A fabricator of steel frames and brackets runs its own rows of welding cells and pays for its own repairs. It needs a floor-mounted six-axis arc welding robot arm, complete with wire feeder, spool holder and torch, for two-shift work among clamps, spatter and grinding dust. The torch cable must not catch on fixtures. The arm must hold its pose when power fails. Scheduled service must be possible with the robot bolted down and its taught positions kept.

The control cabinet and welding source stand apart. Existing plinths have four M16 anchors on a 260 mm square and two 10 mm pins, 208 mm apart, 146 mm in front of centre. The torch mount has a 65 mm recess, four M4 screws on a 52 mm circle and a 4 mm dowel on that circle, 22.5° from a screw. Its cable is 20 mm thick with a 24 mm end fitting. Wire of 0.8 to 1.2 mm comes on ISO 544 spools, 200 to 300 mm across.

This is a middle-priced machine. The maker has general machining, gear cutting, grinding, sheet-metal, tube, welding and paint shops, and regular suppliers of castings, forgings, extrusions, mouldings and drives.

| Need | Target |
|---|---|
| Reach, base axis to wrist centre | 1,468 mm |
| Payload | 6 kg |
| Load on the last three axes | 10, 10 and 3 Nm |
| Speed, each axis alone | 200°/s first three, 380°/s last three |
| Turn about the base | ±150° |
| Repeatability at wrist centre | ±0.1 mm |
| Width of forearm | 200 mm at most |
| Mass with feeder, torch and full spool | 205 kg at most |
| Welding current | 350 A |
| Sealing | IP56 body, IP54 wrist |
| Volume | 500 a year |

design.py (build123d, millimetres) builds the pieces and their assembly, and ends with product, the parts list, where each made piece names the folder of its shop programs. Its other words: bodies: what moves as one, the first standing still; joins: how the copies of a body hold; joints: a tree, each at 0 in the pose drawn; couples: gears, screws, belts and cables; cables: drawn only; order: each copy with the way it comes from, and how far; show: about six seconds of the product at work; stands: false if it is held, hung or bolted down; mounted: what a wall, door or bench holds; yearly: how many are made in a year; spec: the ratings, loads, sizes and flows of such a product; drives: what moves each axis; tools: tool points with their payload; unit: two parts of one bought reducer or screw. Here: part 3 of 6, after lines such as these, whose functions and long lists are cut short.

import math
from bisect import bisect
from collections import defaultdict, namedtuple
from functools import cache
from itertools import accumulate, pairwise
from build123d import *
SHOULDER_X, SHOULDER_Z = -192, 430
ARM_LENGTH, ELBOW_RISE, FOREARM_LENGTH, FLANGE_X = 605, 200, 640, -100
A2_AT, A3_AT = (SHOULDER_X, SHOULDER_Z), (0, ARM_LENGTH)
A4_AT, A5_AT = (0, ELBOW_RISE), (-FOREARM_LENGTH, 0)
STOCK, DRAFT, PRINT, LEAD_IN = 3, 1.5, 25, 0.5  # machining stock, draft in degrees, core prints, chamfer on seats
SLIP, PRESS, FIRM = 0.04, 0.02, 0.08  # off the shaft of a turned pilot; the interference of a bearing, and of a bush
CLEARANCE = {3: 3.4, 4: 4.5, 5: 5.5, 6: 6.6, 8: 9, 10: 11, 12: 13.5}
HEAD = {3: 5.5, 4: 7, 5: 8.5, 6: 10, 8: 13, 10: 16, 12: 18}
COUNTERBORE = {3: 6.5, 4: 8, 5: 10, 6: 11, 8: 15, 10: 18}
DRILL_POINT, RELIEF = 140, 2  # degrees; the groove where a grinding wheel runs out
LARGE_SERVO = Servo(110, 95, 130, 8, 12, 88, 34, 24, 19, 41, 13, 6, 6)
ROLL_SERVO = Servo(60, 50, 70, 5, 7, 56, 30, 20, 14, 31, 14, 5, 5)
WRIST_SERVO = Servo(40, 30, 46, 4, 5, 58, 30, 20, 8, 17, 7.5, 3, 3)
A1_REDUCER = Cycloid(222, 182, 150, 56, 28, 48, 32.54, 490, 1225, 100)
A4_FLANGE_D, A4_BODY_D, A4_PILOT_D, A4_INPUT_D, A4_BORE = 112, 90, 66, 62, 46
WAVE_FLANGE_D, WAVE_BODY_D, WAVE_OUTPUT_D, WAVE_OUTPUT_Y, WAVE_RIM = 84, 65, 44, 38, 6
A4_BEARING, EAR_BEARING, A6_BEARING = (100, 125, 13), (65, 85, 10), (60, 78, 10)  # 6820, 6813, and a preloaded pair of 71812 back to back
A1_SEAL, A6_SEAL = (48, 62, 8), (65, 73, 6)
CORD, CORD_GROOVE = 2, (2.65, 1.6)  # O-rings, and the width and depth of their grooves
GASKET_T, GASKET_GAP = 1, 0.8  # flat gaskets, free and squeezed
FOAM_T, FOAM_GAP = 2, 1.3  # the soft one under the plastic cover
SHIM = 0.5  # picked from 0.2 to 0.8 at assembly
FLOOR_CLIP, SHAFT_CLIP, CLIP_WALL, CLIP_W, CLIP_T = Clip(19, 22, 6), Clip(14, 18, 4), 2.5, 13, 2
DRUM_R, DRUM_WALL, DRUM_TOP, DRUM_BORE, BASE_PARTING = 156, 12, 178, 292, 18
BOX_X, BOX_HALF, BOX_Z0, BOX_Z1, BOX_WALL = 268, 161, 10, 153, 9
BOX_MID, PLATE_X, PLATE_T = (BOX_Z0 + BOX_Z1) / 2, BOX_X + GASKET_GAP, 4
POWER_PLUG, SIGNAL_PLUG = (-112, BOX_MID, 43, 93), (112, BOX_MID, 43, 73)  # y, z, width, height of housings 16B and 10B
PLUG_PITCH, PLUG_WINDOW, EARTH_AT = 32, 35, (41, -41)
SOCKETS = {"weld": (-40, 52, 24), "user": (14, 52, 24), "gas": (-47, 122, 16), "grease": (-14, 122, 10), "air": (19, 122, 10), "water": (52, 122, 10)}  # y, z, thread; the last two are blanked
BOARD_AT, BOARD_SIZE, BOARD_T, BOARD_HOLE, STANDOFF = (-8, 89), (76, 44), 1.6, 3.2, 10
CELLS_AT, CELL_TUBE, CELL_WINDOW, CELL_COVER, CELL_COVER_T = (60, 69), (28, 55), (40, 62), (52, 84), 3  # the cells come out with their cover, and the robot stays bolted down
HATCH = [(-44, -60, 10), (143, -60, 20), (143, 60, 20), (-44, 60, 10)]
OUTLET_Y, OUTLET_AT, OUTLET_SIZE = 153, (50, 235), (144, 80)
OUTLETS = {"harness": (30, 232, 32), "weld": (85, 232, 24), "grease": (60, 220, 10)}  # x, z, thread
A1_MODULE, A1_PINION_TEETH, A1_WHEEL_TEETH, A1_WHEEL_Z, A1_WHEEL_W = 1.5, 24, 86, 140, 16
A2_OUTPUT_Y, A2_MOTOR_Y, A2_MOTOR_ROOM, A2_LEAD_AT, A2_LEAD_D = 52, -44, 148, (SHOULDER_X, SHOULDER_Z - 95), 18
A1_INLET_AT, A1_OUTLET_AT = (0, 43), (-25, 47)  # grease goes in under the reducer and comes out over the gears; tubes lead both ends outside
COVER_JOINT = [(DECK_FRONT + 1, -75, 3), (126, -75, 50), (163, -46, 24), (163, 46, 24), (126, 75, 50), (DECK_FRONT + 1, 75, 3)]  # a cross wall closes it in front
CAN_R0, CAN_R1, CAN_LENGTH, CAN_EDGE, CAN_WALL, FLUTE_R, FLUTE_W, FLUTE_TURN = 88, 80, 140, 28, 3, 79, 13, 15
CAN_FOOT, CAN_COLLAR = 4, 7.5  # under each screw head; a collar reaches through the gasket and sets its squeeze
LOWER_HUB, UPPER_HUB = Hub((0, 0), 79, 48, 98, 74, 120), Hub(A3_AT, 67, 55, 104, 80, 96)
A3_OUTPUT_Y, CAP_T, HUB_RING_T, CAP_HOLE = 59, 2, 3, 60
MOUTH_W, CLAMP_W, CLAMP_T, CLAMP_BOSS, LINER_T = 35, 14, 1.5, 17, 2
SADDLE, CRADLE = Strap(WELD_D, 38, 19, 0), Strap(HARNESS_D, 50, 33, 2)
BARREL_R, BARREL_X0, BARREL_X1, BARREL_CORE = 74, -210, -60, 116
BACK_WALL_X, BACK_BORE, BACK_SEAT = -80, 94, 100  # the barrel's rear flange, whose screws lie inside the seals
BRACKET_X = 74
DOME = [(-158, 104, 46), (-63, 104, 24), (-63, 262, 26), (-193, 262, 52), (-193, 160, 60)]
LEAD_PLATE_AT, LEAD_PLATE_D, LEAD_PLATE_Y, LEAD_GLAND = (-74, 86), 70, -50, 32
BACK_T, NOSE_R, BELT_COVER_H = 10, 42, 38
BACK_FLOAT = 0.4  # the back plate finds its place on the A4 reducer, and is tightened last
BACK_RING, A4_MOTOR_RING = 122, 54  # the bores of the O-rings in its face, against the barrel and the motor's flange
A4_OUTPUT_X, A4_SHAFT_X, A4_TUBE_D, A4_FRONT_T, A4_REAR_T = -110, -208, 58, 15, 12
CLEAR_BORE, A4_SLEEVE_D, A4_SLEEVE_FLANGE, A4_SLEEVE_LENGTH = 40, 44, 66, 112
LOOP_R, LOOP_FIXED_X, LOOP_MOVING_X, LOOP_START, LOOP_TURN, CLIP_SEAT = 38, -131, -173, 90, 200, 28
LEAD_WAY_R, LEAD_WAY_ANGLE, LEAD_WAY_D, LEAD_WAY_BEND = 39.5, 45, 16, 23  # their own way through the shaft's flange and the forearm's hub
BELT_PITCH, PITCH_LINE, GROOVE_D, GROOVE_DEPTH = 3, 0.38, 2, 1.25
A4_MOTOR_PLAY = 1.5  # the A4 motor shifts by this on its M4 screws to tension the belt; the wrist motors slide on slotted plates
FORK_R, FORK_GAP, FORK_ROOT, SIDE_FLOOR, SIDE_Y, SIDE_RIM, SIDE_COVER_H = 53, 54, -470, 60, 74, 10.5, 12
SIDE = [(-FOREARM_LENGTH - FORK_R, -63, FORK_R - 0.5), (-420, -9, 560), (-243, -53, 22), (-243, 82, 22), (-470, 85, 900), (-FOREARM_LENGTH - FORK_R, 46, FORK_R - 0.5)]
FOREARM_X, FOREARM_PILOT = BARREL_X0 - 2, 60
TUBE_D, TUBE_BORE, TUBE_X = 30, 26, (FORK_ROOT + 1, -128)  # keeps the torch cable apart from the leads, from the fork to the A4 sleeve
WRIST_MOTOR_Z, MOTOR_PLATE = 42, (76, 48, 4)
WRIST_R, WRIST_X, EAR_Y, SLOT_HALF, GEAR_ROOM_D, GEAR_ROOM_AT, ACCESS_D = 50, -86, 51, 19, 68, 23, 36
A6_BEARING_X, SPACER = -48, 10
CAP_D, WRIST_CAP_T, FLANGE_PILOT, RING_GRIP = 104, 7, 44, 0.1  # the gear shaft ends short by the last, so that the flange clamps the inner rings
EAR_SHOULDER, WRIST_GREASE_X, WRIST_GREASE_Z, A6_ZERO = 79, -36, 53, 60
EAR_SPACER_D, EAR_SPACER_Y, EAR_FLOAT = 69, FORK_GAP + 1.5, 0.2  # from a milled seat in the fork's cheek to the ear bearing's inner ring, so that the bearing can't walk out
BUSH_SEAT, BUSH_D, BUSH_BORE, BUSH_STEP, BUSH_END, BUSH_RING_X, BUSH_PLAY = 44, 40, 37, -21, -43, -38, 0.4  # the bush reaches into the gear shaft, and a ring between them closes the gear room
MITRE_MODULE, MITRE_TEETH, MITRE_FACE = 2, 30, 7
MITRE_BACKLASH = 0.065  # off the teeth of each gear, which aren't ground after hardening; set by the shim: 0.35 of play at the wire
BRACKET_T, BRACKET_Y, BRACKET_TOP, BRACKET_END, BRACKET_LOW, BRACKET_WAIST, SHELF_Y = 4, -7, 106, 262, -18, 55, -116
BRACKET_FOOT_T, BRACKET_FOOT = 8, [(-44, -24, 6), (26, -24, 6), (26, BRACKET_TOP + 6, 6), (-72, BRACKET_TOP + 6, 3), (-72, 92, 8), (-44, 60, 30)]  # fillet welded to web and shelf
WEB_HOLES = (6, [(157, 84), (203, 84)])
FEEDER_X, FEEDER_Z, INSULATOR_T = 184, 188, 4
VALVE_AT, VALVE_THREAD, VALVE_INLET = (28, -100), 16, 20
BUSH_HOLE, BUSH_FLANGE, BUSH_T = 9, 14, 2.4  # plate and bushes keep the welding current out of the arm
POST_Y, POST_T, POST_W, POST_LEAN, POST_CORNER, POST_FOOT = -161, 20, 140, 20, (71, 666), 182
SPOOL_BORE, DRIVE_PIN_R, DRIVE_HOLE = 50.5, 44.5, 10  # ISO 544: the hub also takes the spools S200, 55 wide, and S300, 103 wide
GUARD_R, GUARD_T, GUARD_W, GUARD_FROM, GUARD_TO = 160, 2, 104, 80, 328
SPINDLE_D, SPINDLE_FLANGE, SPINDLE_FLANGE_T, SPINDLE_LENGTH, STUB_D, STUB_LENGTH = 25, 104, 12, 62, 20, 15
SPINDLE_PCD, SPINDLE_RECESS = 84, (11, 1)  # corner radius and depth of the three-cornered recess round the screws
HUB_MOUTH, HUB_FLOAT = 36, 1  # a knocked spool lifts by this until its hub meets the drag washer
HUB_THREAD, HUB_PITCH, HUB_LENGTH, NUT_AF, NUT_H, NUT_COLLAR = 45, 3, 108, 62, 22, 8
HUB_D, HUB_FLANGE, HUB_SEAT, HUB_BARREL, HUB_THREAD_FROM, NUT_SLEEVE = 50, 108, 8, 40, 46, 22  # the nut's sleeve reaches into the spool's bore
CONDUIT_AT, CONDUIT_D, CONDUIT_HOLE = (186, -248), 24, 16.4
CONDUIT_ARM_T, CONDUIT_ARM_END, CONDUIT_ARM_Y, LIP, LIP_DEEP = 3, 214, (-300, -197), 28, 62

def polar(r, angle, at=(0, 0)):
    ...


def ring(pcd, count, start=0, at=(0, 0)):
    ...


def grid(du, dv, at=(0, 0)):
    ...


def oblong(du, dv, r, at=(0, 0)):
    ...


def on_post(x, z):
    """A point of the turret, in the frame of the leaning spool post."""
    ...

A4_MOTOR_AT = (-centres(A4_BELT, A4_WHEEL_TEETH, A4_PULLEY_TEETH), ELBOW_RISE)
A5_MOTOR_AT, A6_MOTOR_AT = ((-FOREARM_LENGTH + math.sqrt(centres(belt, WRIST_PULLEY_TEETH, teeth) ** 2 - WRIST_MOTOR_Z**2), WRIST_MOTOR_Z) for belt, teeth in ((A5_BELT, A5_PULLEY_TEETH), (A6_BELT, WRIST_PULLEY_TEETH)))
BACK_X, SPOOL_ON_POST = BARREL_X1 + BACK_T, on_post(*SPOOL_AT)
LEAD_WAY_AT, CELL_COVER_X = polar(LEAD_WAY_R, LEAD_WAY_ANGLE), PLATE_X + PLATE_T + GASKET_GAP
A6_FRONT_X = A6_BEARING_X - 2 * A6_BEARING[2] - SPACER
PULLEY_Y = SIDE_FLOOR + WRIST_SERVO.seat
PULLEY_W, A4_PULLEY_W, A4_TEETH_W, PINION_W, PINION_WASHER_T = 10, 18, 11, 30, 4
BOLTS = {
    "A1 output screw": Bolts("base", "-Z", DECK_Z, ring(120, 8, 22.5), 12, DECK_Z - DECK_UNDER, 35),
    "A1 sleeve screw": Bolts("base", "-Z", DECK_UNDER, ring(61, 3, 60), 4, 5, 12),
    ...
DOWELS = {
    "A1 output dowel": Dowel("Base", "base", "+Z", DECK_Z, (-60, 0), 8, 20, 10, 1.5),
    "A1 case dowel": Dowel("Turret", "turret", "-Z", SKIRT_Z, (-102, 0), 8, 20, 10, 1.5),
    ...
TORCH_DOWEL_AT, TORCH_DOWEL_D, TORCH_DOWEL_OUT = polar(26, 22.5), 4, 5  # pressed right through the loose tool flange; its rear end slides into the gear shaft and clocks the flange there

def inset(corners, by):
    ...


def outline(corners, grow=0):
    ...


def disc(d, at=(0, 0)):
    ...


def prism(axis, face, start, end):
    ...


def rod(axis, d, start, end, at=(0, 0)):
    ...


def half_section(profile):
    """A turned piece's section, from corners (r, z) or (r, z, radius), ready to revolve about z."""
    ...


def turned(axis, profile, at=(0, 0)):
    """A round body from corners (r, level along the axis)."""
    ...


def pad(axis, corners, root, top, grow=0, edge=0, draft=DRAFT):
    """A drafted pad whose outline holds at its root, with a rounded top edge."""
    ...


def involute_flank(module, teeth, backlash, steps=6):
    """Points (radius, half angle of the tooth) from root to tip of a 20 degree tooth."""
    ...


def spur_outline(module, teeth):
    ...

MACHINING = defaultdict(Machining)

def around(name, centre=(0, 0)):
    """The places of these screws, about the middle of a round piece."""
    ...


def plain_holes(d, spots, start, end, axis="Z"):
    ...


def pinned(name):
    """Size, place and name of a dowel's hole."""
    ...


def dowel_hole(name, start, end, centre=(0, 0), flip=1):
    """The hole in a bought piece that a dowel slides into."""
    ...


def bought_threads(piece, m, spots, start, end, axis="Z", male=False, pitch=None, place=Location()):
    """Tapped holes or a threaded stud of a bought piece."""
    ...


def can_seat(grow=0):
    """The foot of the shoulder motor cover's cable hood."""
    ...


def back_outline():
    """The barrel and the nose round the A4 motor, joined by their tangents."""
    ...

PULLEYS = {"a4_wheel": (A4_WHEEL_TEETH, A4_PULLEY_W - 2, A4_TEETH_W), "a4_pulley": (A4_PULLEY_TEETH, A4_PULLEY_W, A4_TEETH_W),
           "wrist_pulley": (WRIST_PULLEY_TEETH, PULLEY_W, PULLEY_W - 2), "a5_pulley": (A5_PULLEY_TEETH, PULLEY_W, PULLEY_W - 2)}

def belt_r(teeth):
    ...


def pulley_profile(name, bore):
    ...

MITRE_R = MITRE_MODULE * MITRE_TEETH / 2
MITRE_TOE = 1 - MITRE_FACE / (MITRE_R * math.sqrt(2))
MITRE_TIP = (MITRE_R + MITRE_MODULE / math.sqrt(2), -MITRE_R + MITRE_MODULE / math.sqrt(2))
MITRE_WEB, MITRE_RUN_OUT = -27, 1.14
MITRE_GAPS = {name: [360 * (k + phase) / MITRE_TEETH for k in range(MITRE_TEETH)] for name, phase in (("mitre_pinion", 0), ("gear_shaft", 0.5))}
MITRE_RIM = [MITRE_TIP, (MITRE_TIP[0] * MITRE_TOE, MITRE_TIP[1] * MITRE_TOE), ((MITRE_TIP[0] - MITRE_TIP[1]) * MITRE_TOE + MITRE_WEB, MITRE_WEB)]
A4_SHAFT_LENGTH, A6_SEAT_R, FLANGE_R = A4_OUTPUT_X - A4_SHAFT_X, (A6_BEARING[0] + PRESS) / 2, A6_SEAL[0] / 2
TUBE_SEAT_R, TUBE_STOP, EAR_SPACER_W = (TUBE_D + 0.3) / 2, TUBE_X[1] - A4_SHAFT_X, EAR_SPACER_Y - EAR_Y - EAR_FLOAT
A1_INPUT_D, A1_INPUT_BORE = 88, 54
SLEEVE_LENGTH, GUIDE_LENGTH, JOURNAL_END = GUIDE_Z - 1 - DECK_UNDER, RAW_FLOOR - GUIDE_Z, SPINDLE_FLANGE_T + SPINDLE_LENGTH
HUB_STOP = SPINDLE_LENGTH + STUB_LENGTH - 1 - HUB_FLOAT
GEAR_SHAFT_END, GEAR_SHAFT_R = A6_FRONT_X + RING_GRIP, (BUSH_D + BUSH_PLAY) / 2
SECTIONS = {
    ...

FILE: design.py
    "a4_sleeve": [(CLEAR_BORE / 2, -2), (CLEAR_BORE / 2 + 2, -4), (A4_SLEEVE_FLANGE / 2, -4), (A4_SLEEVE_FLANGE / 2, 0), (A4_SLEEVE_D / 2 - 0.05, 0), (A4_SLEEVE_D / 2 - 0.05, A4_SLEEVE_LENGTH - LEAD_IN), (A4_SLEEVE_D / 2 - LEAD_IN, A4_SLEEVE_LENGTH), (CLEAR_BORE / 2, A4_SLEEVE_LENGTH)],
    "a4_wheel": [(A4_BORE / 2, 2), (A4_INPUT_D / 2, 2), (A4_INPUT_D / 2, LEAD_IN), (A4_INPUT_D / 2 + LEAD_IN, 0), *pulley_profile("a4_wheel", A4_BORE)[1:]],
    "a4_pulley": pulley_profile("a4_pulley", ROLL_SERVO.shaft),
    "wrist_pulley": pulley_profile("wrist_pulley", WRIST_SERVO.shaft),
    "a5_pulley": pulley_profile("a5_pulley", WRIST_SERVO.shaft),
    "mitre_pinion": [(8, SHIM - WAVE_OUTPUT_Y), (WAVE_OUTPUT_D / 2, SHIM - WAVE_OUTPUT_Y), (WAVE_OUTPUT_D / 2, -WAVE_OUTPUT_Y - 2 + LEAD_IN), (WAVE_OUTPUT_D / 2 + LEAD_IN, -WAVE_OUTPUT_Y - 2), (MITRE_TIP[0], -WAVE_OUTPUT_Y - 2), *MITRE_RIM, (19, MITRE_WEB), (19, -WAVE_OUTPUT_Y + 5), (8, -WAVE_OUTPUT_Y + 5)],
    "gear_shaft": [(GEAR_SHAFT_R, A6_FRONT_X + 4), (FLANGE_PILOT / 2, A6_FRONT_X + 4), (FLANGE_PILOT / 2, GEAR_SHAFT_END + LEAD_IN), (FLANGE_PILOT / 2 + LEAD_IN, GEAR_SHAFT_END), (A6_SEAT_R - LEAD_IN, GEAR_SHAFT_END), (A6_SEAT_R, GEAR_SHAFT_END + LEAD_IN),
                   (A6_SEAT_R, A6_BEARING_X - RELIEF), (A6_SEAT_R - 0.8, A6_BEARING_X - RELIEF), (A6_SEAT_R - 0.8, A6_BEARING_X), (FLANGE_R, A6_BEARING_X), (FLANGE_R, A6_BEARING_X + 4), (MITRE_TIP[0], A6_BEARING_X + 6), *MITRE_RIM,
                   (GEAR_SHAFT_R + LEAD_IN, MITRE_WEB), (GEAR_SHAFT_R, MITRE_WEB - LEAD_IN),
                   *((r, BUSH_RING_X + side * CORD_GROOVE[0] / 2) for r, side in ((GEAR_SHAFT_R, 1), (BUSH_D / 2 + CORD_GROOVE[1], 1), (BUSH_D / 2 + CORD_GROOVE[1], -1), (GEAR_SHAFT_R, -1)))],
    "wrist_bush": [(BUSH_BORE / 2, BUSH_END + 1), (BUSH_BORE / 2 + 0.4, BUSH_END), (BUSH_D / 2 - 0.6, BUSH_END), (BUSH_D / 2, BUSH_END + 2), (BUSH_D / 2, -GEAR_ROOM_AT - 1), ((BUSH_SEAT + FIRM) / 2, -GEAR_ROOM_AT - 1),
                   ((BUSH_SEAT + FIRM) / 2, -SLOT_HALF - LEAD_IN), (BUSH_SEAT / 2 - LEAD_IN, -SLOT_HALF), (BUSH_D / 2, -SLOT_HALF), (BUSH_D / 2, BUSH_STEP), (BUSH_BORE / 2, BUSH_STEP)],
    "ear_spacer": [(WAVE_BODY_D / 2 + 0.1, 0), (EAR_SPACER_D / 2, 0), (EAR_SPACER_D / 2, EAR_SPACER_W), (WAVE_BODY_D / 2 + 0.1, EAR_SPACER_W)],
    "inner_spacer": [(A6_BEARING[0] / 2 + 0.1, 0), (FLANGE_R, 0), (FLANGE_R, SPACER), (A6_BEARING[0] / 2 + 0.1, SPACER)],
    "outer_spacer": [(A6_SEAL[1] / 2, 0), (A6_BEARING[1] / 2 - 0.1, 0), (A6_BEARING[1] / 2 - 0.1, SPACER), (A6_SEAL[1] / 2, SPACER)],
    "wrist_cap": [(A6_SEAL[1] / 2, WRIST_X - WRIST_CAP_T + LEAD_IN), (A6_SEAL[1] / 2 + LEAD_IN, WRIST_X - WRIST_CAP_T), (CAP_D / 2 - 1, WRIST_X - WRIST_CAP_T), (CAP_D / 2, WRIST_X - WRIST_CAP_T + 1), (CAP_D / 2, WRIST_X), ((A6_BEARING[1] - SLIP) / 2, WRIST_X),
                  ((A6_BEARING[1] - SLIP) / 2, A6_FRONT_X - SHIM - LEAD_IN), (A6_BEARING[1] / 2 - LEAD_IN, A6_FRONT_X - SHIM), (A6_SEAL[1] / 2 - 0.8, A6_FRONT_X - SHIM), (A6_SEAL[1] / 2 - 0.8, WRIST_X - WRIST_CAP_T + A6_SEAL[2]), (A6_SEAL[1] / 2, WRIST_X - WRIST_CAP_T + A6_SEAL[2])],

    # The tool flange's face: a 65 pilot, a 40 bore, four M4 on a 52 circle and a 4 H7 dowel hole
    "tool_flange": [(CLEAR_BORE / 2, FLANGE_X), (FLANGE_R - LEAD_IN, FLANGE_X), (FLANGE_R - SLIP / 2, FLANGE_X + LEAD_IN), (FLANGE_R - SLIP / 2, A6_FRONT_X - LEAD_IN), (FLANGE_R - LEAD_IN, A6_FRONT_X), ((FLANGE_PILOT - SLIP) / 2, A6_FRONT_X),
                    ((FLANGE_PILOT - SLIP) / 2, A6_FRONT_X + 3 - LEAD_IN), (FLANGE_PILOT / 2 - LEAD_IN, A6_FRONT_X + 3), (CLEAR_BORE / 2, A6_FRONT_X + 3)],
    "spindle": [(0, 0), (SPINDLE_FLANGE / 2, 0), (SPINDLE_FLANGE / 2, SPINDLE_FLANGE_T), (SPINDLE_D / 2 - 0.1, SPINDLE_FLANGE_T), (SPINDLE_D / 2 - 0.1, JOURNAL_END - 1), (SPINDLE_D / 2 - 1.1, JOURNAL_END),
                (STUB_D / 2, JOURNAL_END), (STUB_D / 2, JOURNAL_END + STUB_LENGTH), (0, JOURNAL_END + STUB_LENGTH)],
    "spool_hub": [(SPINDLE_D / 2, 1), (SPINDLE_D / 2 + 1, 0), (HUB_FLANGE / 2, 0), (HUB_FLANGE / 2, HUB_SEAT), (HUB_D / 2, HUB_SEAT), (HUB_D / 2, HUB_BARREL - 2), (HUB_D / 2 - 1, HUB_BARREL),
                  (HUB_THREAD / 2 - 2.2, HUB_BARREL), (HUB_THREAD / 2 - 2.2, HUB_THREAD_FROM), (HUB_THREAD / 2, HUB_THREAD_FROM), (HUB_THREAD / 2, HUB_LENGTH - 2), (HUB_THREAD / 2 - 2, HUB_LENGTH),
                  (HUB_MOUTH / 2, HUB_LENGTH), (HUB_MOUTH / 2, HUB_STOP), (16.5, HUB_STOP), (16.5, SPINDLE_LENGTH - 6), (SPINDLE_D / 2, SPINDLE_LENGTH - 6)],
    "hub_nut": [(HUB_THREAD / 2, -NUT_SLEEVE), (HUB_D / 2 - 1, -NUT_SLEEVE), (HUB_D / 2, 2 - NUT_SLEEVE), (HUB_D / 2, 0), (37, 0), (37, NUT_H - 2), (35, NUT_H), (HUB_THREAD / 2, NUT_H)],
}


def turn(name):
    revolve(half_section(SECTIONS[name]), Axis.Z)
    return MACHINING[name]


def keyway(shaft, key):
    """Width and reach of a DIN 6885 keyway."""
    return key, shaft / 2 + 0.47 * key


def cut_keyway(servo, start, end):
    width, reach = keyway(servo.shaft, servo.key)
    add(prism("Z", outline(oblong(reach, width, 0, (reach / 2, 0))), start, end), mode=Mode.SUBTRACT)


def cut_grooves(teeth, width, toothed):
    with BuildSketch(Plane.XY.offset(width)) as grooves:
        with PolarLocations(belt_r(teeth) - GROOVE_DEPTH + GROOVE_D / 2 + 1, teeth):
            SlotCenterToCenter(2, GROOVE_D)
    extrude(grooves.sketch, -toothed, mode=Mode.SUBTRACT)


def mitre_gap(size=1):
    """The section of a tooth gap about the gear's apex; size 1 is at the heel."""
    virtual, right = MITRE_TEETH * math.sqrt(2), []
    for rho, half in involute_flank(MITRE_MODULE, virtual, MITRE_BACKLASH, 8)[1:]:
        rise, angle = (rho - MITRE_R * math.sqrt(2)) / math.sqrt(2), (math.pi / virtual - half) * math.sqrt(2)
        point = Vector((MITRE_R + rise) * math.cos(angle), (MITRE_R + rise) * math.sin(angle), rise - MITRE_R)
        right.append(point * (2 * MITRE_R * size / (point.X - point.Z)))
    right.append(right[-1] * 2 - right[-2])
    left, deep = [Vector(p.X, -p.Y, p.Z) for p in right], 1.25 * MITRE_MODULE / math.sqrt(2)
    root = Vector(MITRE_R - deep, 0, -MITRE_R - deep) * size
    return [Edge.make_three_point_arc(left[0], root, right[0]), Edge.make_spline(right), Edge.make_line(right[-1], left[-1]), Edge.make_spline(left[::-1])]


def cut_mitre_teeth(name):
    gap = Solid.make_loft([Wire(mitre_gap(size)) for size in (MITRE_TOE - 0.01, MITRE_RUN_OUT)], True)
    add([gap.rotate(Axis.Z, angle) for angle in MITRE_GAPS[name]], mode=Mode.SUBTRACT)


@cache
def make_a1_sleeve():
    with BuildPart() as part:
        turn("a1_sleeve").drill("-Z", -5, 0.5, CLEARANCE[4], around("A1 sleeve screw"), "screw holes")
    return part.part


@cache
def make_a1_wheel():
    b = BOLTS["A1 wheel screw"]
    with BuildPart() as part:
        cut = turn("a1_wheel")
        extrude(spur_outline(A1_MODULE, A1_WHEEL_TEETH), A1_WHEEL_W, dir=(0, 0, 1), mode=Mode.INTERSECT)
        cut.drill("+Z", A1_WHEEL_W, 2 + b.grip, COUNTERBORE[b.m], b.spots, "screw heads", "sink")
        cut.drill("+Z", 2 + b.grip, 1.5, CLEARANCE[b.m], b.spots, "screw holes")
    return part.part


@cache
def make_a1_pinion():
    with BuildPart() as part:
        turn("a1_pinion")
        extrude(spur_outline(A1_MODULE, A1_PINION_TEETH), PINION_W, dir=(0, 0, 1), mode=Mode.INTERSECT)
        cut_keyway(LARGE_SERVO, 0, PINION_W)
    return part.part


@cache
def make_a4_shaft():
    with BuildPart() as part:
        cut = turn("a4_shaft")
        cut.drill("+Z", A4_SHAFT_LENGTH, A4_SHAFT_LENGTH - A4_REAR_T - 0.5, 11, around("A4 shaft screw"), "ways for the screws and their driver")
        cut.tap("+Z", A4_SHAFT_LENGTH, A4_REAR_T, 5, around("A4 output screw"), "A4 output screws", through=True)
        cut.drill("-Z", 0, A4_FRONT_T + 0.5, CLEARANCE[6], around("A4 shaft screw"), "screw holes")
        cut.drill("+Z", A4_SHAFT_LENGTH, A4_SHAFT_LENGTH - A4_REAR_T - 0.5, *pinned("A4 output dowel"), "ream")
        cut.drill("-Z", 0, A4_FRONT_T + 0.5, *pinned("A4 shaft dowel"), "ream")
        cut.drill("-Z", 0, A4_FRONT_T + 0.5, LEAD_WAY_D, [LEAD_WAY_AT], "way for the wrist leads")
        clip = LOOP_MOVING_X - A4_SHAFT_X
        cut.flank("+Y", A4_TUBE_D / 2 + 1, CLIP_SEAT, CLIP_W + 3, [(0, clip), (0, clip + SHAFT_CLIP.tab + 5)], "seat for the clip")
        cut.tap("+Y", CLIP_SEAT, 8, SHAFT_CLIP.m, [(0, clip + SHAFT_CLIP.tab)], "clip screw")
    return part.part


@cache
def make_a4_sleeve():
    with BuildPart() as part:
        turn("a4_sleeve").drill("-Z", -4, 0.5, CLEARANCE[3], [(u, -v) for u, v in around("A4 sleeve screw", A4_AT)], "screw holes")
    return part.part


@cache
def make_a4_wheel():
    with BuildPart() as part:
        turn("a4_wheel").drill("+Z", A4_PULLEY_W - 2, 1.5, CLEARANCE[3], around("A4 wheel screw", A4_AT), "screw holes")
        cut_grooves(*PULLEYS["a4_wheel"])
    return part.part


@cache
def make_a4_pulley():
    with BuildPart() as part:
        turn("a4_pulley")
        cut_grooves(*PULLEYS["a4_pulley"])
        cut_keyway(ROLL_SERVO, 0, A4_PULLEY_W)
    return part.part


def small_pulley(name):
    with BuildPart() as part:
        turn(name)
        cut_grooves(*PULLEYS[name])
        cut_keyway(WRIST_SERVO, 0, PULLEY_W)
    return part.part


@cache
def make_wrist_pulley():
    return small_pulley("wrist_pulley")


@cache
def make_a5_pulley():
    return small_pulley("a5_pulley")


@cache
def make_mitre_pinion():
    with BuildPart() as part:
        turn("mitre_pinion").drill("+Z", -WAVE_OUTPUT_Y + 5, -WAVE_OUTPUT_Y - 0.5, CLEARANCE[4], around("Mitre pinion screw"), "screw holes")
        cut_mitre_teeth("mitre_pinion")
    return part.part


@cache
def make_gear_shaft():
    with BuildPart() as part:
        cut = turn("gear_shaft")
        cut.tap("-Z", GEAR_SHAFT_END, 10, 4, around("Flange screw"), "flange screws")
        cut.ream_blind("-Z", GEAR_SHAFT_END, TORCH_DOWEL_OUT + 1, TORCH_DOWEL_D + SLIP / 2, [TORCH_DOWEL_AT], "dowel hole")
        cut_mitre_teeth("gear_shaft")
    return part.part


def plain_turned(name):
    with BuildPart() as part:
        turn(name)
    return part.part


@cache
def make_guide_ring():
    return plain_turned("guide_ring")


@cache
def make_wrist_bush():
    return plain_turned("wrist_bush")


@cache
def make_ear_spacer():
    return plain_turned("ear_spacer")


@cache
def make_guide_tube():
    with BuildPart() as part:
        extrude(disc(TUBE_D) - disc(TUBE_BORE), TUBE_X[1] - TUBE_X[0], dir=(0, 0, 1))
    return part.part


@cache
def make_inner_spacer():
    return plain_turned("inner_spacer")


@cache
def make_outer_spacer():
    return plain_turned("outer_spacer")


@cache
def make_wrist_cap():
    b = BOLTS["Wrist cap screw"]
    with BuildPart() as part:
        cut = turn("wrist_cap")
        cut.drill("-Z", WRIST_X - WRIST_CAP_T, WRIST_X - b.grip, COUNTERBORE[b.m], b.spots, "screw heads", "sink")
        cut.drill("-Z", WRIST_X - b.grip, WRIST_X + 0.5, CLEARANCE[b.m], b.spots, "screw holes")
        cut.zero_slot("A6", "-Z", WRIST_X - WRIST_CAP_T, CAP_D / 2 - 8, CAP_D / 2 + 5, A6_ZERO)
    return part.part


@cache
def make_tool_flange():
    b = BOLTS["Flange screw"]
    with BuildPart() as part:
        cut = turn("tool_flange")
        cut.drill("-Z", FLANGE_X, A6_FRONT_X - b.grip, COUNTERBORE[b.m], b.spots, "screw heads", "sink")
        cut.drill("-Z", A6_FRONT_X - b.grip, A6_FRONT_X + 0.5, CLEARANCE[b.m], b.spots, "screw holes")
        cut.tap("-Z", FLANGE_X, 10, 4, around("Torch screw"), "tool screws")
        cut.drill("-Z", FLANGE_X, A6_FRONT_X + 0.5, TORCH_DOWEL_D, [TORCH_DOWEL_AT], "dowel hole", "ream")
        cut.zero_slot("A6", "-Z", FLANGE_X, FLANGE_R + 1, FLANGE_R + 6, A6_ZERO)
    return part.part


@cache
def make_spindle():
    with BuildPart() as part:
        cut = turn("spindle")
        cut.tap("-Z", 0, SPINDLE_FLANGE_T, 8, around("Spindle screw", SPOOL_ON_POST), "spindle screws", through=True)
        cut.tap("+Z", JOURNAL_END + STUB_LENGTH, 20, 8, [(0, 0)], "drag screw")
    return part.part


@cache
def make_spool_hub():
    with BuildPart() as part:
        turn("spool_hub").drill("-Z", 0, HUB_SEAT + 0.5, 8, [(DRIVE_PIN_R, 0)], "drive pin", "ream")
    return part.part


def hexagon(across, r=0):
    return [(*p, r) for p in ring(across / math.cos(math.radians(30)), 6, 0)]


@cache
def make_hub_nut():
    with BuildPart() as part:
        turn("hub_nut")
        extrude(Plane.XY.offset(NUT_COLLAR) * (disc(90) - outline(hexagon(NUT_AF, 4))), NUT_H, dir=(0, 0, 1), mode=Mode.SUBTRACT)
    return part.part


DRAG_SPRING = dict(wire=3, outer=32, active_coils=2.5, free_length=31, fitted_length=STUB_LENGTH + 5)


@cache
def make_drag_spring():
    with BuildPart() as part:
        extrude(disc(DRAG_SPRING["outer"]) - disc(DRAG_SPRING["outer"] - 2 * DRAG_SPRING["wire"]), DRAG_SPRING["fitted_length"], dir=(0, 0, 1))
    return part.part


# ---------------------------------------------------------------- Flat and bent pieces

Plate = namedtuple("Plate", "thickness shape holes windows", defaults=[()])  # shape: a diameter or an outline; holes: (d, places)


def clear(name, centre=(0, 0)):
    return CLEARANCE[BOLTS[name].m], around(name, centre)


def post_outline():
    lean = math.radians(POST_LEAN)
    foot = lambda u: (POST_FOOT - POST_CORNER[1] + u * math.sin(lean)) / math.cos(lean)
    return [(0, foot(0), 3), (POST_W, foot(POST_W), 3), (POST_W, 0, 1), (0, 0, 1)]


def can_rim():
    """The shoulder motor cover's outline on the turret: its circle, in four arcs, and the foot of its hood."""
    hood, arc = 25, 76
    corner = lambda angle, half, r: (*polar(CAN_R0 / math.cos(math.radians(half)), angle), r)
    ends = [corner(270 + s * hood, 180 - hood - 2 * arc, 0) for s in (-1, 1)]
    return [ends[0], *((u - SHOULDER_X, v - SHOULDER_Z, r) for u, v, r in can_seat()[:2]), ends[1], *(corner(90 + arc * (k - 1.5), arc / 2, CAN_R0) for k in range(4))]


PANEL_OUTLINE, OUTLET_OUTLINE = oblong(2 * BOX_HALF - 4, BOX_Z1 - BOX_Z0 - 4, 4, (0, BOX_MID)), oblong(OUTLET_SIZE[0] - 4, OUTLET_SIZE[1] - 4, 8, OUTLET_AT)
PLATES = {
    "floor_plate": Plate(CAP_T, 2 * DRUM_R + 1, [clear("Floor plate screw")]),
    "connector_plate": Plate(PLATE_T, PANEL_OUTLINE, [clear("Connector plate screw"), *((m + 0.4, [(y, z)]) for y, z, m in SOCKETS.values())],
                             [oblong(PLUG_WINDOW, h - 11, 2, (y, z)) for y, z, _, h in (POWER_PLUG, SIGNAL_PLUG)] + [oblong(*CELL_WINDOW, 4, CELLS_AT)]),
    "cell_cover": Plate(CELL_COVER_T, oblong(*CELL_COVER, 5, CELLS_AT), [clear("Cell cover screw")]),
    "outlet_plate": Plate(PLATE_T, OUTLET_OUTLINE, [clear("Outlet plate screw"), *((m + 0.4, [(x, z)]) for x, z, m in OUTLETS.values())]),
    "lead_plate": Plate(CAP_T, LEAD_PLATE_D - 1, [clear("Lead plate screw", LEAD_PLATE_AT), (LEAD_GLAND + 0.4, [(0, 0)])]),
    "lower_cap": Plate(CAP_T, 2 * LOWER_HUB.r - 9, [clear("Lower cap screw"), (CAP_HOLE, [(0, 0)])]),
    "upper_cap": Plate(CAP_T, 2 * UPPER_HUB.r - 9, [clear("Upper cap screw", A3_AT), (CAP_HOLE, [(0, 0)])]),
    "motor_plate": Plate(MOTOR_PLATE[2], oblong(*MOTOR_PLATE[:2], 4), [(WRIST_SERVO.pilot + 0.3, [(0, 0)])], [oblong(7, CLEARANCE[4], CLEARANCE[4] / 2, at) for at in around("A5 plate screw", A5_MOTOR_AT)]),
    "pinion_washer": Plate(PINION_WASHER_T, 28, [(CLEARANCE[6], [(0, 0)])]),
    "a4_flange": Plate(2, 56, [(CLEARANCE[5], [(0, 0)])]),
    "pulley_flange": Plate(1, 33, [(CLEARANCE[3], [(0, 0)])]),
    "drag_washer": Plate(3, HUB_MOUTH - 1, [(CLEARANCE[8], [(0, 0)])]),
    "insulator": Plate(INSULATOR_T, oblong(136, 88, 5, (FEEDER_X, -18)), [clear("Feeder screw")]),
    "guard_disc": Plate(GUARD_T, 2 * GUARD_R, [clear("Spindle screw", SPOOL_ON_POST)]),
    "spool_post": Plate(POST_T, post_outline(), []),
    "bracket_foot": Plate(BRACKET_FOOT_T, BRACKET_FOOT, [clear("Bracket screw")]),
    "clamp_bar": Plate(CRADLE.bar, oblong(CRADLE.pitch + CLAMP_W, CLAMP_W, 3), [(CLEARANCE[5], ring(CRADLE.pitch, 2))]),
    # Steel rings that spread the hub screws' pressure over the aluminium
    "lower_hub_ring": Plate(HUB_RING_T, LOWER_HUB.recess - 8, [clear("A2 output screw"), (64, [(0, 0)])]),
    "upper_hub_ring": Plate(HUB_RING_T, UPPER_HUB.recess - 6, [clear("A3 output screw", A3_AT), (50, [(0, 0)])]),
    # Shims that set the mitre gears' backlash and clamp the outer rings of the A6 bearings
    "mitre_shim": Plate(SHIM, WAVE_OUTPUT_D - 1, [clear("Mitre pinion screw"), (16, [(0, 0)])]),
    "bearing_shim": Plate(SHIM, A6_BEARING[1] - 0.4, [(A6_SEAL[1] - 1, [(0, 0)])]),
    # Gaskets
    "floor_gasket": Plate(GASKET_T, 2 * DRUM_R + 1, [clear("Floor plate screw"), (2 * (DRUM_R - DRUM_WALL) - 2, [(0, 0)])]),
    "turret_gasket": Plate(GASKET_T, COVER_JOINT, [clear("Turret cover screw")], [HATCH]),
    "lead_gasket": Plate(GASKET_T, LEAD_PLATE_D - 1, [clear("Lead plate screw", LEAD_PLATE_AT), (LEAD_GLAND + 14, [(0, 0)])]),
    "cell_gasket": Plate(GASKET_T, oblong(*CELL_COVER, 5, CELLS_AT), [clear("Cell cover screw")], [oblong(*CELL_WINDOW, 4, CELLS_AT)]),
    "motor_gasket": Plate(FOAM_T, can_rim(), [(CAN_COLLAR + 0.5, around("Motor cover screw", A2_AT)), (A2_MOTOR_ROOM, [(0, 0)]), (A2_LEAD_D + 2, [(0, A2_LEAD_AT[1] - SHOULDER_Z)])]),
    "sleeve_gasket": Plate(GASKET_T, A4_SLEEVE_FLANGE, [clear("A4 sleeve screw", A4_AT), (A4_SLEEVE_D + 1, [(0, 0)])]),
    "belt_gasket": Plate(GASKET_T, back_outline(), [clear("Belt cover screw")], [inset(back_outline(), 11)]),
    "panel_gasket": Plate(GASKET_T, PANEL_OUTLINE, [clear("Connector plate screw")], [inset(PANEL_OUTLINE, 13.5)]),
    "outlet_gasket": Plate(GASKET_T, OUTLET_OUTLINE, [clear("Outlet plate screw")], [inset(OUTLET_OUTLINE, 14)]),
    "elbow_gasket": Plate(GASKET_T, DOME, [clear("Dome screw")], [inset(DOME, 13)]),
    "forearm_gasket": Plate(GASKET_T, SIDE, [clear("A5 cover screw")], [inset(SIDE, SIDE_RIM + 0.5)]),
}


def plate(name):
    p = PLATES[name]
    extrude(outline(p.shape) if isinstance(p.shape, list) else disc(p.shape), p.thickness, dir=(0, 0, 1))
    for d, spots in p.holes:
        plain_holes(d, spots, 0, p.thickness)
    for window in p.windows:
        extrude(outline(window), p.thickness, dir=(0, 0, 1), mode=Mode.SUBTRACT)
    return MACHINING[name]


def plain_plate(name):
    with BuildPart() as part:
        plate(name)
    return part.part


@cache
def make_floor_plate():
    return plain_plate("floor_plate")


@cache
def make_connector_plate():
    with BuildPart() as part:
        cut = plate("connector_plate")
        cut.tap("+Z", PLATE_T, PLATE_T, 4, around("Power plug screw") + around("Signal plug screw") + around("Cell cover screw"), "plug and cover screws", through=True)
        cut.tap("+Z", PLATE_T, PLATE_T, 3, around("Board screw"), "standoffs", through=True)
    return part.part


@cache
def make_cell_cover():
    with BuildPart() as part:
        plate("cell_cover").tap("+Z", CELL_COVER_T, CELL_COVER_T, 3, around("Cell holder screw"), "holder screws", through=True)
    return part.part


@cache
def make_outlet_plate():
    return plain_plate("outlet_plate")


@cache
def make_lead_plate():
    return plain_plate("lead_plate")


@cache
def make_lower_cap():
    return plain_plate("lower_cap")


@cache
def make_upper_cap():
    return plain_plate("upper_cap")


@cache
def make_motor_plate():
    with BuildPart() as part:
        plate("motor_plate").tap("+Z", MOTOR_PLATE[2], MOTOR_PLATE[2], 4, ring(WRIST_SERVO.pcd, 2, 45), "motor screws", through=True)
    return part.part


@cache
def make_pinion_washer():
    return plain_plate("pinion_washer")


@cache
def make_a4_flange():
    return plain_plate("a4_flange")


@cache
def make_pulley_flange():
    return plain_plate("pulley_flange")


@cache
def make_drag_washer():
    return plain_plate("drag_washer")


@cache
def make_insulator():
    return plain_plate("insulator")


@cache
def make_guard_disc():
    return plain_plate("guard_disc")


@cache
def make_lower_hub_ring():
    return plain_plate("lower_hub_ring")


@cache
def make_upper_hub_ring():
    return plain_plate("upper_hub_ring")


@cache
def make_mitre_shim():
    return plain_plate("mitre_shim")


@cache
def make_bearing_shim():
    return plain_plate("bearing_shim")


@cache
def make_bracket_foot():
    return plain_plate("bracket_foot")


@cache
def make_clamp_bar():
    return plain_plate("clamp_bar")


@cache
def make_floor_gasket():
    return plain_plate("floor_gasket")


@cache
def make_turret_gasket():
    return plain_plate("turret_gasket")


@cache
def make_lead_gasket():
    return plain_plate("lead_gasket")


@cache
def make_cell_gasket():
    return plain_plate("cell_gasket")


@cache
def make_motor_gasket():
    return plain_plate("motor_gasket")


@cache
def make_sleeve_gasket():
    return plain_plate("sleeve_gasket")


@cache
def make_belt_gasket():
    return plain_plate("belt_gasket")


@cache
def make_panel_gasket():
    return plain_plate("panel_gasket")


@cache
def make_outlet_gasket():
    return plain_plate("outlet_gasket")


@cache
def make_elbow_gasket():
    return plain_plate("elbow_gasket")


@cache
def make_forearm_gasket():
    return plain_plate("forearm_gasket")


@cache
def make_guard_band():
    with BuildPart() as part:
        revolve(half_section(grid(GUARD_T, GUARD_W, (GUARD_R - GUARD_T / 2, GUARD_W / 2))), Axis.Z, GUARD_TO - GUARD_FROM)
    return part.part


@cache
def make_spool_post():
    foot, spindle = BOLTS["Post screw"], BOLTS["Spindle screw"]
    with BuildPart() as part:
        cut, spots = plate("spool_post"), [on_post(*at) for at in foot.spots]
        cut.drill("+Z", POST_T, foot.grip, COUNTERBORE[foot.m], spots, "post screw heads", "sink")
        cut.drill("+Z", foot.grip, -0.5, CLEARANCE[foot.m], spots, "post screws")
        r, deep = SPINDLE_RECESS
        cut.pocket("-Z", 0, deep, [(*at, r) for at in ring(SPINDLE_PCD + 4 * r, 3, 0, SPOOL_ON_POST)], "recess")
        cut.drill("-Z", deep, POST_T + GUARD_T - spindle.grip, COUNTERBORE[spindle.m], spindle.spots, "spindle screw heads", "sink")
        cut.drill("-Z", POST_T + GUARD_T - spindle.grip, POST_T + 0.5, CLEARANCE[spindle.m], spindle.spots, "spindle screws")
        cut.tap("+Y", 0, 15, 6, [(u, POST_T / 2) for u, _ in BOLTS["Conduit arm screw"].spots], "conduit arm screws")
    return part.part


BACK_BLANK = (-4, BACK_T + 1)


@cache
def make_back_plate():
    """Carries the A4 reducer and motor; its own z is the elbow's x, from the barrel's face."""
    b, a4, whole = BOLTS["Back plate screw"], [A4_AT], oblong(234, 154, 0, (-39, ELBOW_RISE))
    with BuildPart() as part:
        cut = MACHINING["back_plate"]
        add(prism("Z", outline(back_outline()), *BACK_BLANK))
        cut.face("-Z", BACK_BLANK[0], -3, whole, "spigot face")
        cut.face("-Z", -3, 0, oblong(84, 130, 0, (-114, ELBOW_RISE)), "motor face")
        cut.bore("-Z", -3, 0, 192, a4, "joint face and spigot", island=BACK_SEAT - BACK_FLOAT)
        cut.face("+Z", BACK_BLANK[1], BACK_T, whole, "cover face")
        cut.bore("-Z", -3, 0, A4_BODY_D + 2, a4, "A4 case face")
        cut.groove("-Z", 0, BACK_RING, A4_AT, "barrel ring groove")
        cut.groove("-Z", 0, A4_MOTOR_RING, A4_MOTOR_AT, "motor ring groove")
        cut.bore("-Z", 0, BACK_T + 0.5, A4_PILOT_D, a4, "A4 case seat", fit=True)
        cut.bore("-Z", 0, BACK_T + 0.5, ROLL_SERVO.pilot + A4_MOTOR_PLAY, [A4_MOTOR_AT], "way for the A4 motor's pilot")
        cut.drill("-Z", 0, BACK_T + 0.5, CLEARANCE[5], b.spots + BOLTS["A4 case screw"].spots, "screw holes")
        cut.drill("-Z", 0, BACK_T + 0.5, *pinned("A4 case dowel"), "ream")
        cut.tap("-Z", 0, BACK_T, 4, BOLTS["A4 motor screw"].spots, "A4 motor screws", through=True)
        cut.tap("-Z", 0, BACK_T, 4, BOLTS["Belt cover screw"].spots, "belt cover screws", through=True)
        cut.drill("+Z", BACK_T, b.grip, COUNTERBORE[5], b.spots, "screw heads", "sink")
    return part.part


def bend(axis, at, r, t, quarter, start, end):
    """A 90 degree bend of sheet about the point at, in the quarter (+-1, +-1)."""
    corner = outline(oblong(r + t, r + t, 0, (at[0] + quarter[0] * (r + t) / 2, at[1] + quarter[1] * (r + t) / 2)))
    return prism(axis, ((disc(2 * (r + t), at) - disc(2 * r, at)) & corner).face(), start, end)


def span(u0, u1, v0, v1, r=0):
    return outline([(u0, v0, r), (u1, v0, r), (u1, v1, r), (u0, v1, r)])


def strap_sizes(strap):
    """Half the width inside, the radius of the crown, and half the length."""
    leg = strap.cable / 2 + LINER_T
    return leg, leg - 1, (strap.pitch + CLAMP_W) / 2


def bent_strap(strap):
    t, (leg, crown, end) = CLAMP_T, strap_sizes(strap)
    with BuildPart() as part:
        half = [(leg, strap.high, crown), (leg, 0, 2 * t), (end, 0, 0), (end, t, 0), (leg + t, t, t), (leg + t, strap.high + t, crown + t)]
        add(prism("Y", outline(half + [(-u, v, r) for u, v, r in half[::-1]]), -CLAMP_W / 2, CLAMP_W / 2))
        plain_holes(CLEARANCE[5], ring(strap.pitch, 2), 0, t)
    return part.part


@cache
def make_clamp():
    """Holds the welding cable on the outside of the lower arm."""
    return bent_strap(SADDLE)


@cache
def make_cradle():
    """Hangs in a mouth of the lower arm, and holds the harness clear of its edges."""
    return bent_strap(CRADLE)


BRACKET_R = 5
WEB_X, WEB_TOP, FLANGE_FROM = BRACKET_X + BRACKET_FOOT_T, BRACKET_TOP - BRACKET_T - BRACKET_R, BRACKET_Y - BRACKET_T - BRACKET_R
WEB = [(WEB_X, BRACKET_LOW, 0), (116, BRACKET_LOW, 2), (124, BRACKET_WAIST, 62), (BRACKET_END, BRACKET_WAIST, 2), (BRACKET_END, WEB_TOP, 0), (WEB_X, WEB_TOP, 0)]
SHELF = [(10, SHELF_Y, 3), (BRACKET_END, SHELF_Y, 3), (BRACKET_END, FLANGE_FROM, 0), (WEB_X, FLANGE_FROM, 0), (WEB_X, SHELF_Y + 36, 6), (10, SHELF_Y + 36, 3)]
SHELF_HOLES = [(BUSH_HOLE, around("Feeder screw")), (VALVE_THREAD + 0.4, [VALVE_AT])]


@cache
def make_feeder_bracket():
    t = BRACKET_T
    with BuildPart() as part:
        add(prism("Y", outline(WEB), BRACKET_Y, BRACKET_Y - t))
        add(bend("X", (FLANGE_FROM, WEB_TOP), BRACKET_R, t, (1, 1), WEB_X, BRACKET_END))
        add(prism("Z", outline(SHELF), BRACKET_TOP - t, BRACKET_TOP))
        plain_holes(*WEB_HOLES, BRACKET_Y - t, BRACKET_Y, "Y")
        for holes in SHELF_HOLES:
            plain_holes(*holes, BRACKET_TOP - t, BRACKET_TOP)
    return part.part


CONDUIT_TOP = [(0, POST_Y - 30, 0), (POST_W - 10, CONDUIT_ARM_Y[0], 0), (CONDUIT_ARM_END, CONDUIT_ARM_Y[0], 0), (CONDUIT_ARM_END, CONDUIT_ARM_Y[1], 0), (POST_W, CONDUIT_ARM_Y[1], 3), (POST_W, POST_Y, 2), (0, POST_Y, 2)]
LIP_RELIEF = 4
LIP_EDGES = [(a + (b - a).normalized() * LIP_RELIEF, b - (b - a).normalized() * LIP_RELIEF) for a, b in pairwise(Vector(c[:2]) for c in CONDUIT_TOP[:4])]


@cache
def make_conduit_arm():
    t = CONDUIT_ARM_T
    lip = outline([(0, t, 0), (2 * t, t, 2 * t), (2 * t, t - LIP, 0), (t, t - LIP, 0), (t, 0, t), (0, 0, 0)][::-1])
    with BuildPart() as part:
        add(prism("Z", outline(CONDUIT_TOP), 0, t))
        for a, b in LIP_EDGES:
            add(Solid.extrude(Plane(a, (b - a).cross(Vector(0, 0, 1)), a - b) * lip, b - a))
        a, b = LIP_EDGES[0]  # this lip deepens toward the post
        out = (b - a).normalized().cross(Vector(0, 0, t))
        add(Solid.extrude(Face(Wire.make_polygon([p + out + Vector(0, 0, t - deep) for p, deep in ((a, LIP), (b, LIP), (a, LIP_DEEP))])), out))
        plain_holes(*clear("Conduit arm screw"), 0, t)
        plain_holes(CONDUIT_HOLE, [CONDUIT_AT], 0, t)
    return part.part


@cache
def make_battery_board():
    """Joins two lithium cells, each through a fuse and a diode, and feeds the six encoders"""
    with BuildPart() as part:
        extrude(outline(oblong(*BOARD_SIZE, 0)), BOARD_T, dir=(0, 0, 1))
        plain_holes(BOARD_HOLE, around("Board screw", BOARD_AT), 0, BOARD_T)
    return part.part

# ---------------------------------------------------------------- The moulded cover of the shoulder motor, on its rim

@cache
def can_body(wall=0):
    """The outside, or with a wall the room in it."""
    top, low = CAN_LENGTH - wall, -1 if wall else 0
    hood = [(u - SHOULDER_X, v - SHOULDER_Z, r) for u, v, r in can_seat()]
    with BuildPart() as part:
        add(turned("Z", [(0, low), (CAN_R0 - wall, low), (CAN_R1 - wall, top, CAN_EDGE - wall), (0, top)]))
        add(pad("Z", hood, low, top - 42, grow=-wall, edge=8 - wall, draft=4))
        for k in range(4):
            flute = Rot(0, 0, FLUTE_TURN + 90 * k) * pad("Z", oblong(40, FLUTE_W + 6, 8.5, (FLUTE_R + 12.5, 0)), CAN_LENGTH + 1, CAN_FOOT if not wall else low - 1, grow=wall + 0.8, draft=1)
            add(flute, mode=Mode.SUBTRACT)
    return part.part


@cache
def make_motor_cover():
    with BuildPart() as part:
        add(can_body())
        add(can_body(CAN_WALL), mode=Mode.SUBTRACT)
        add([rod("Z", CAN_COLLAR, -FOAM_GAP, 0, at) for at in around("Motor cover screw", A2_AT)])
        plain_holes(*clear("Motor cover screw", A2_AT), -FOAM_GAP, CAN_FOOT + 1)
    return part.part


# ---------------------------------------------------------------- Bought pieces, to their sizes

@cache
def make_screw(standard, m, length):
    with BuildPart() as part:
        tip = min(0.12 * m, 0.6)
        shank = [(0, -length), (m / 2 - tip, -length), (m / 2, tip - length), (m / 2, 0)]
        if standard == "ISO4762":
            r, high, key = HEAD[m] / 2, m, {3: 2.5, 4: 3, 5: 4, 6: 5, 8: 6, 10: 8, 12: 10}[m]
            head = [(r, 0), (r, 0.9 * m), (r - 0.1 * m, m), (0, m)]
        elif standard == "ISO7380":
            r, high, key = 0.95 * m, 0.55 * m, {3: 2, 4: 2.5, 5: 3, 6: 4}[m]
            head = [(r, 0), (r, 0.08 * m), (0.86 * m, 0.22 * m), (0.39 * m, high), (0, high)]
        else:
            high, key, head = 0, m / 2, [(0, 0)]
        revolve(half_section(shank + head), Axis.Z)
        add(prism("Z", outline(hexagon(key)), 0.45 * high if high else -0.4 * m, high), mode=Mode.SUBTRACT)
    return part.part


@cache
def make_ring(bore, outside, width):
    with BuildPart() as part:
        revolve(half_section(grid((outside - bore) / 2, width, ((outside + bore) / 4, width / 2))), Axis.Z)
    return part.part


@cache
def make_race(size, outer):
    """One ring of a ball bearing; the row of balls goes with the inner one."""
    bore, outside, width = size
    land, row, gap = (3 * bore + outside) / 8 + 0.5, (3 * outside + bore) / 8, 0.03 * outer
    track = [(land + gap, 0), (land + gap, width / 4 - gap), (row + gap, width / 4 - gap), (row + gap, 3 * width / 4 + gap), (land + gap, 3 * width / 4 + gap), (land + gap, width)]
    seals = [(row + 0.3, 0), (row + 0.3, 0.3), (land + gap, 0.3), *track[1:-1], (land + gap, width - 0.3), (row + 0.3, width - 0.3), (row + 0.3, width)]
    with BuildPart() as part:
        revolve(half_section([(outside / 2, 0), (outside / 2, width), *seals[::-1]] if outer else [(bore / 2, 0), *track, (bore / 2, width)]), Axis.Z)
    return part.part


@cache
def make_lip_seal(size):
    bore, outside, width = size
    with BuildPart() as part:
        revolve(half_section([(bore / 2 + 1, 0), (outside / 2 + 0.15, 0), (outside / 2 + 0.15, width), (outside / 2 - 1.2, width), (outside / 2 - 1.2, 1.5), (bore / 2 + 2, 1.5), (bore / 2 + 1.4, width - 1), (bore / 2 - 0.1, width - 2)]), Axis.Z)
    return part.part


@cache
def make_o_ring(seat):
    with BuildPart() as part:
        Torus(seat / 2 - CORD_GROOVE[1] + CORD / 2, CORD / 2)
    return part.part


def cut_cord_groove(seat, z):
    width, deep = CORD_GROOVE
    revolve(half_section(grid(2 * deep, width, (seat / 2, z))), Axis.Z, mode=Mode.SUBTRACT)


def rotor_section(s, gap=0):
    drum, end = 0.23 * s.frame + 8 * gap, -s.stator
    journal = s.shaft / 2 + 1.5 + gap
    return [(0, end + 2 - gap), (journal, end + 2 - gap), (journal, end + 10 - gap), (drum, end + 10 - gap), (drum, -s.flange - 4 + gap), (journal, -s.flange - 4 + gap), (journal, s.seat), (0, s.seat)]


def servo_face(s, across):
    return (outline(oblong(s.frame, s.frame, 0)) & disc(across)).face()


@cache
def make_stator(s):
    """A servo's housing on its flange face, with the shaft toward +z."""
    spots, pilot = ring(s.pcd, 4, 45), 5 if s.frame > 60 else 2.5
    with BuildPart() as part:
        extrude(servo_face(s, s.pcd + 2 * s.m - 1), s.stator, dir=(0, 0, -1))
        add(rod("Z", s.pilot - SLIP, 0, pilot))
        plain_holes(HEAD[s.m] + 2 + 2 * s.m, ring(s.pcd + 2 * s.m, 4, 45), -s.stator, -s.flange)
        plain_holes(CLEARANCE[s.m], spots, -s.flange, 0)
        revolve(half_section(rotor_section(s, 0.03)), Axis.Z, mode=Mode.SUBTRACT)
        if s.frame > 60:
            cut_cord_groove(s.pilot, 2.6)
    return part.part


def keyed_end(piece, s, start, end):
    """A shaft end with its DIN 6885 key and its tapped centre."""
    add(rod("Z", s.shaft - SLIP / 2, start, end))
    add(prism("X", outline(oblong(s.key - SLIP / 2, end - start - 2, s.key / 2 - 0.1, (0, (start + end) / 2))), 0, s.shaft / 2 + 0.4 * s.key))
    bought_threads(piece, s.end, [(0, 0)], end, end - 2.7 * s.end)


@cache
def make_rotor(piece, s):
    with BuildPart() as part:
        revolve(half_section(rotor_section(s)), Axis.Z)
        keyed_end(piece, s, s.seat, s.reach)
    return part.part


def add_plug(s, r, z):
    add(prism("X", outline(oblong(0.3 * s.frame, 14, 2, (0, z))), r - 3, r + s.frame / 10))


@cache
def make_brake(s):
    with BuildPart() as part:
        add(prism("Z", servo_face(s, s.pcd - HEAD[s.m] - 1), -s.stator, -s.stator - s.brake))
        add_plug(s, min(s.frame, s.pcd - HEAD[s.m] - 1) / 2, -s.stator - s.brake / 2)
    return part.part


@cache
def make_encoder(s):
    r, start = min(0.42 * s.frame, 32), -s.stator - s.brake
    with BuildPart() as part:
        revolve(half_section([(0, start - s.encoder), (r, start - s.encoder, 3), (r, start), (0, start)]), Axis.Z)
        add_plug(s, r, start - 8)
    return part.part


def carrier_section(c, bore, gap=0):
    r = (c.output - SLIP) / 2 + gap
    return [(bore / 2, -c.length), (r, -c.length), (r, 14 - c.length - gap), (r + 4, 14 - c.length - gap), (r + 4, -18 + gap), (r, -18 + gap), (r, 0), (bore / 2, 0)]


@cache
def make_cycloid_case(c, axis, centre):
    """A cycloidal reducer's pin ring; the output face is at z = 0 and looks toward +z."""
    r = (c.body - SLIP) / 2
    with BuildPart() as part:
        revolve(half_section([(0, -c.length), (r, -c.length), (r, -c.rim_to), (c.flange / 2, -c.rim_to), (c.flange / 2, -c.rim_from), (r, -c.rim_from), (r, -6), (0, -6)]), Axis.Z)
        revolve(half_section(carrier_section(c, 0, 0.03)), Axis.Z, mode=Mode.SUBTRACT)
        plain_holes(*clear(axis + " case screw", centre), -c.rim_to, -c.rim_from)
        dowel_hole(axis + " case dowel", -c.rim_to, -c.rim_from, centre)
        cut_cord_groove(c.body, -c.rim_to - 4)
    return part.part


A1_INPUT = [(A1_INPUT_BORE / 2, -70), ((A1_INPUT_D - SLIP) / 2, -70), ((A1_INPUT_D - SLIP) / 2, -57), (33, -57), (33, -40), (37, -40), (37, -24), (33, -24), (33, -8), (A1_INPUT_BORE / 2, -8)]
INPUT_GEAR_D = 30


@cache
def make_cycloid_output(c, axis, centre):
    b, dowel = BOLTS[axis + " output screw"], axis + " output dowel"
    with BuildPart() as part:
        revolve(half_section(carrier_section(c, A1_INPUT_BORE if c is A1_REDUCER else INPUT_GEAR_D + 0.1)), Axis.Z)
        if c is A1_REDUCER:
            revolve(outline([(*p, 0) for p in A1_INPUT], 0.03).moved(Plane.XZ.location), Axis.Z, mode=Mode.SUBTRACT)
            add([rod("Z", 5, -14, 0, (0, -A1_INLET_AT[1])), rod("Y", 4, -A1_INLET_AT[1], -A1_INPUT_BORE / 2, (0, -11))], mode=Mode.SUBTRACT)  # the grease's way to the discs
        revolve(half_section(grid(CORD_GROOVE[0], 2 * CORD_GROOVE[1], (c.ring / 2 - CORD_GROOVE[1] + CORD / 2, 0))), Axis.Z, mode=Mode.SUBTRACT)
        bought_threads(axis + " reducer output", b.m, around(axis + " output screw", centre), 0, b.grip - b.length - 4)
        dowel_hole(dowel, -DOWELS[dowel].length / 2 - 1, 0, centre)
    return part.part


@cache
def make_a1_input():
    with BuildPart() as part:
        revolve(half_section(A1_INPUT), Axis.Z)
        bought_threads("A1 reducer input", 5, around("A1 wheel screw"), -70, -59)
    return part.part


@cache
def make_input_gear(s):
    """The reducer's input gear, bored for the motor's shaft; on the motor's flange face."""
    with BuildPart() as part:
        revolve(half_section([(s.shaft / 2, s.seat), (INPUT_GEAR_D / 2, s.seat), (INPUT_GEAR_D / 2, s.reach + 27), (INPUT_GEAR_D / 2 - 1, s.reach + 28), (3.3, s.reach + 28), (3.3, s.reach + 1), (s.shaft / 2, s.reach + 1)]), Axis.Z)
        cut_keyway(s, s.seat, s.reach + 1)
    return part.part


A4_OUTPUT = [(28, -30), (40, -30), (40, -20), (36, -20), (36, -10), (A4_FLANGE_D / 2, -10), (A4_FLANGE_D / 2, 0), ((FOREARM_PILOT - SLIP) / 2, 0), ((FOREARM_PILOT - SLIP) / 2, 3), (A4_BORE / 2, 3), (A4_BORE / 2, -4), (28, -4)]
A4_INPUT = [(A4_BORE / 2, -68), ((A4_INPUT_D - SLIP) / 2, -68), ((A4_INPUT_D - SLIP) / 2, -53.05), (27.97, -53.05), (27.97, -4.05), (A4_BORE / 2, -4.05)]


@cache
def make_a4_output():
    with BuildPart() as part:
        revolve(half_section(A4_OUTPUT), Axis.Z)
        plain_holes(*clear("A4 output screw"), -10, 0)
        dowel_hole("A4 output dowel", -10, 0, flip=-1)
    return part.part


@cache
def make_a4_case():
    back = A4_OUTPUT_X - BARREL_X1
    with BuildPart() as part:
        revolve(half_section([(28, back - 3), ((A4_PILOT_D - SLIP) / 2, back - 3), ((A4_PILOT_D - SLIP) / 2, back), (A4_BODY_D / 2, back), (A4_BODY_D / 2, -10.5), (28, -10.5)]), Axis.Z)
        revolve(outline([(*p, 0) for p in A4_OUTPUT], 0.03).moved(Plane.XZ.location), Axis.Z, mode=Mode.SUBTRACT)
        bought_threads("A4 reducer case", 5, around("A4 case screw", A4_AT), back, back + 13)
        dowel_hole("A4 case dowel", back, back + 7, A4_AT)
    return part.part


@cache
def make_a4_input():
    with BuildPart() as part:
        revolve(half_section(A4_INPUT), Axis.Z)
        bought_threads("A4 reducer input", 3, around("A4 wheel screw", A4_AT), -68, -59)
    return part.part


WAVE_BACK = WAVE_OUTPUT_Y - SIDE_FLOOR - WAVE_RIM
WAVE_OUTPUT = [(0, -12), (21.5, -12), (21.5, -21), (23, -21), (23, -12), (27, -12), (27, -6), ((WAVE_OUTPUT_D - SLIP) / 2, -6), ((WAVE_OUTPUT_D - SLIP) / 2, 0), (0, 0)]
WAVE_INPUT = [(0, WAVE_OUTPUT_Y - PULLEY_Y), (5.5, WAVE_OUTPUT_Y - PULLEY_Y), (5.5, -21), (21.4, -21), (21.4, -12.1), (0, -12.1)]
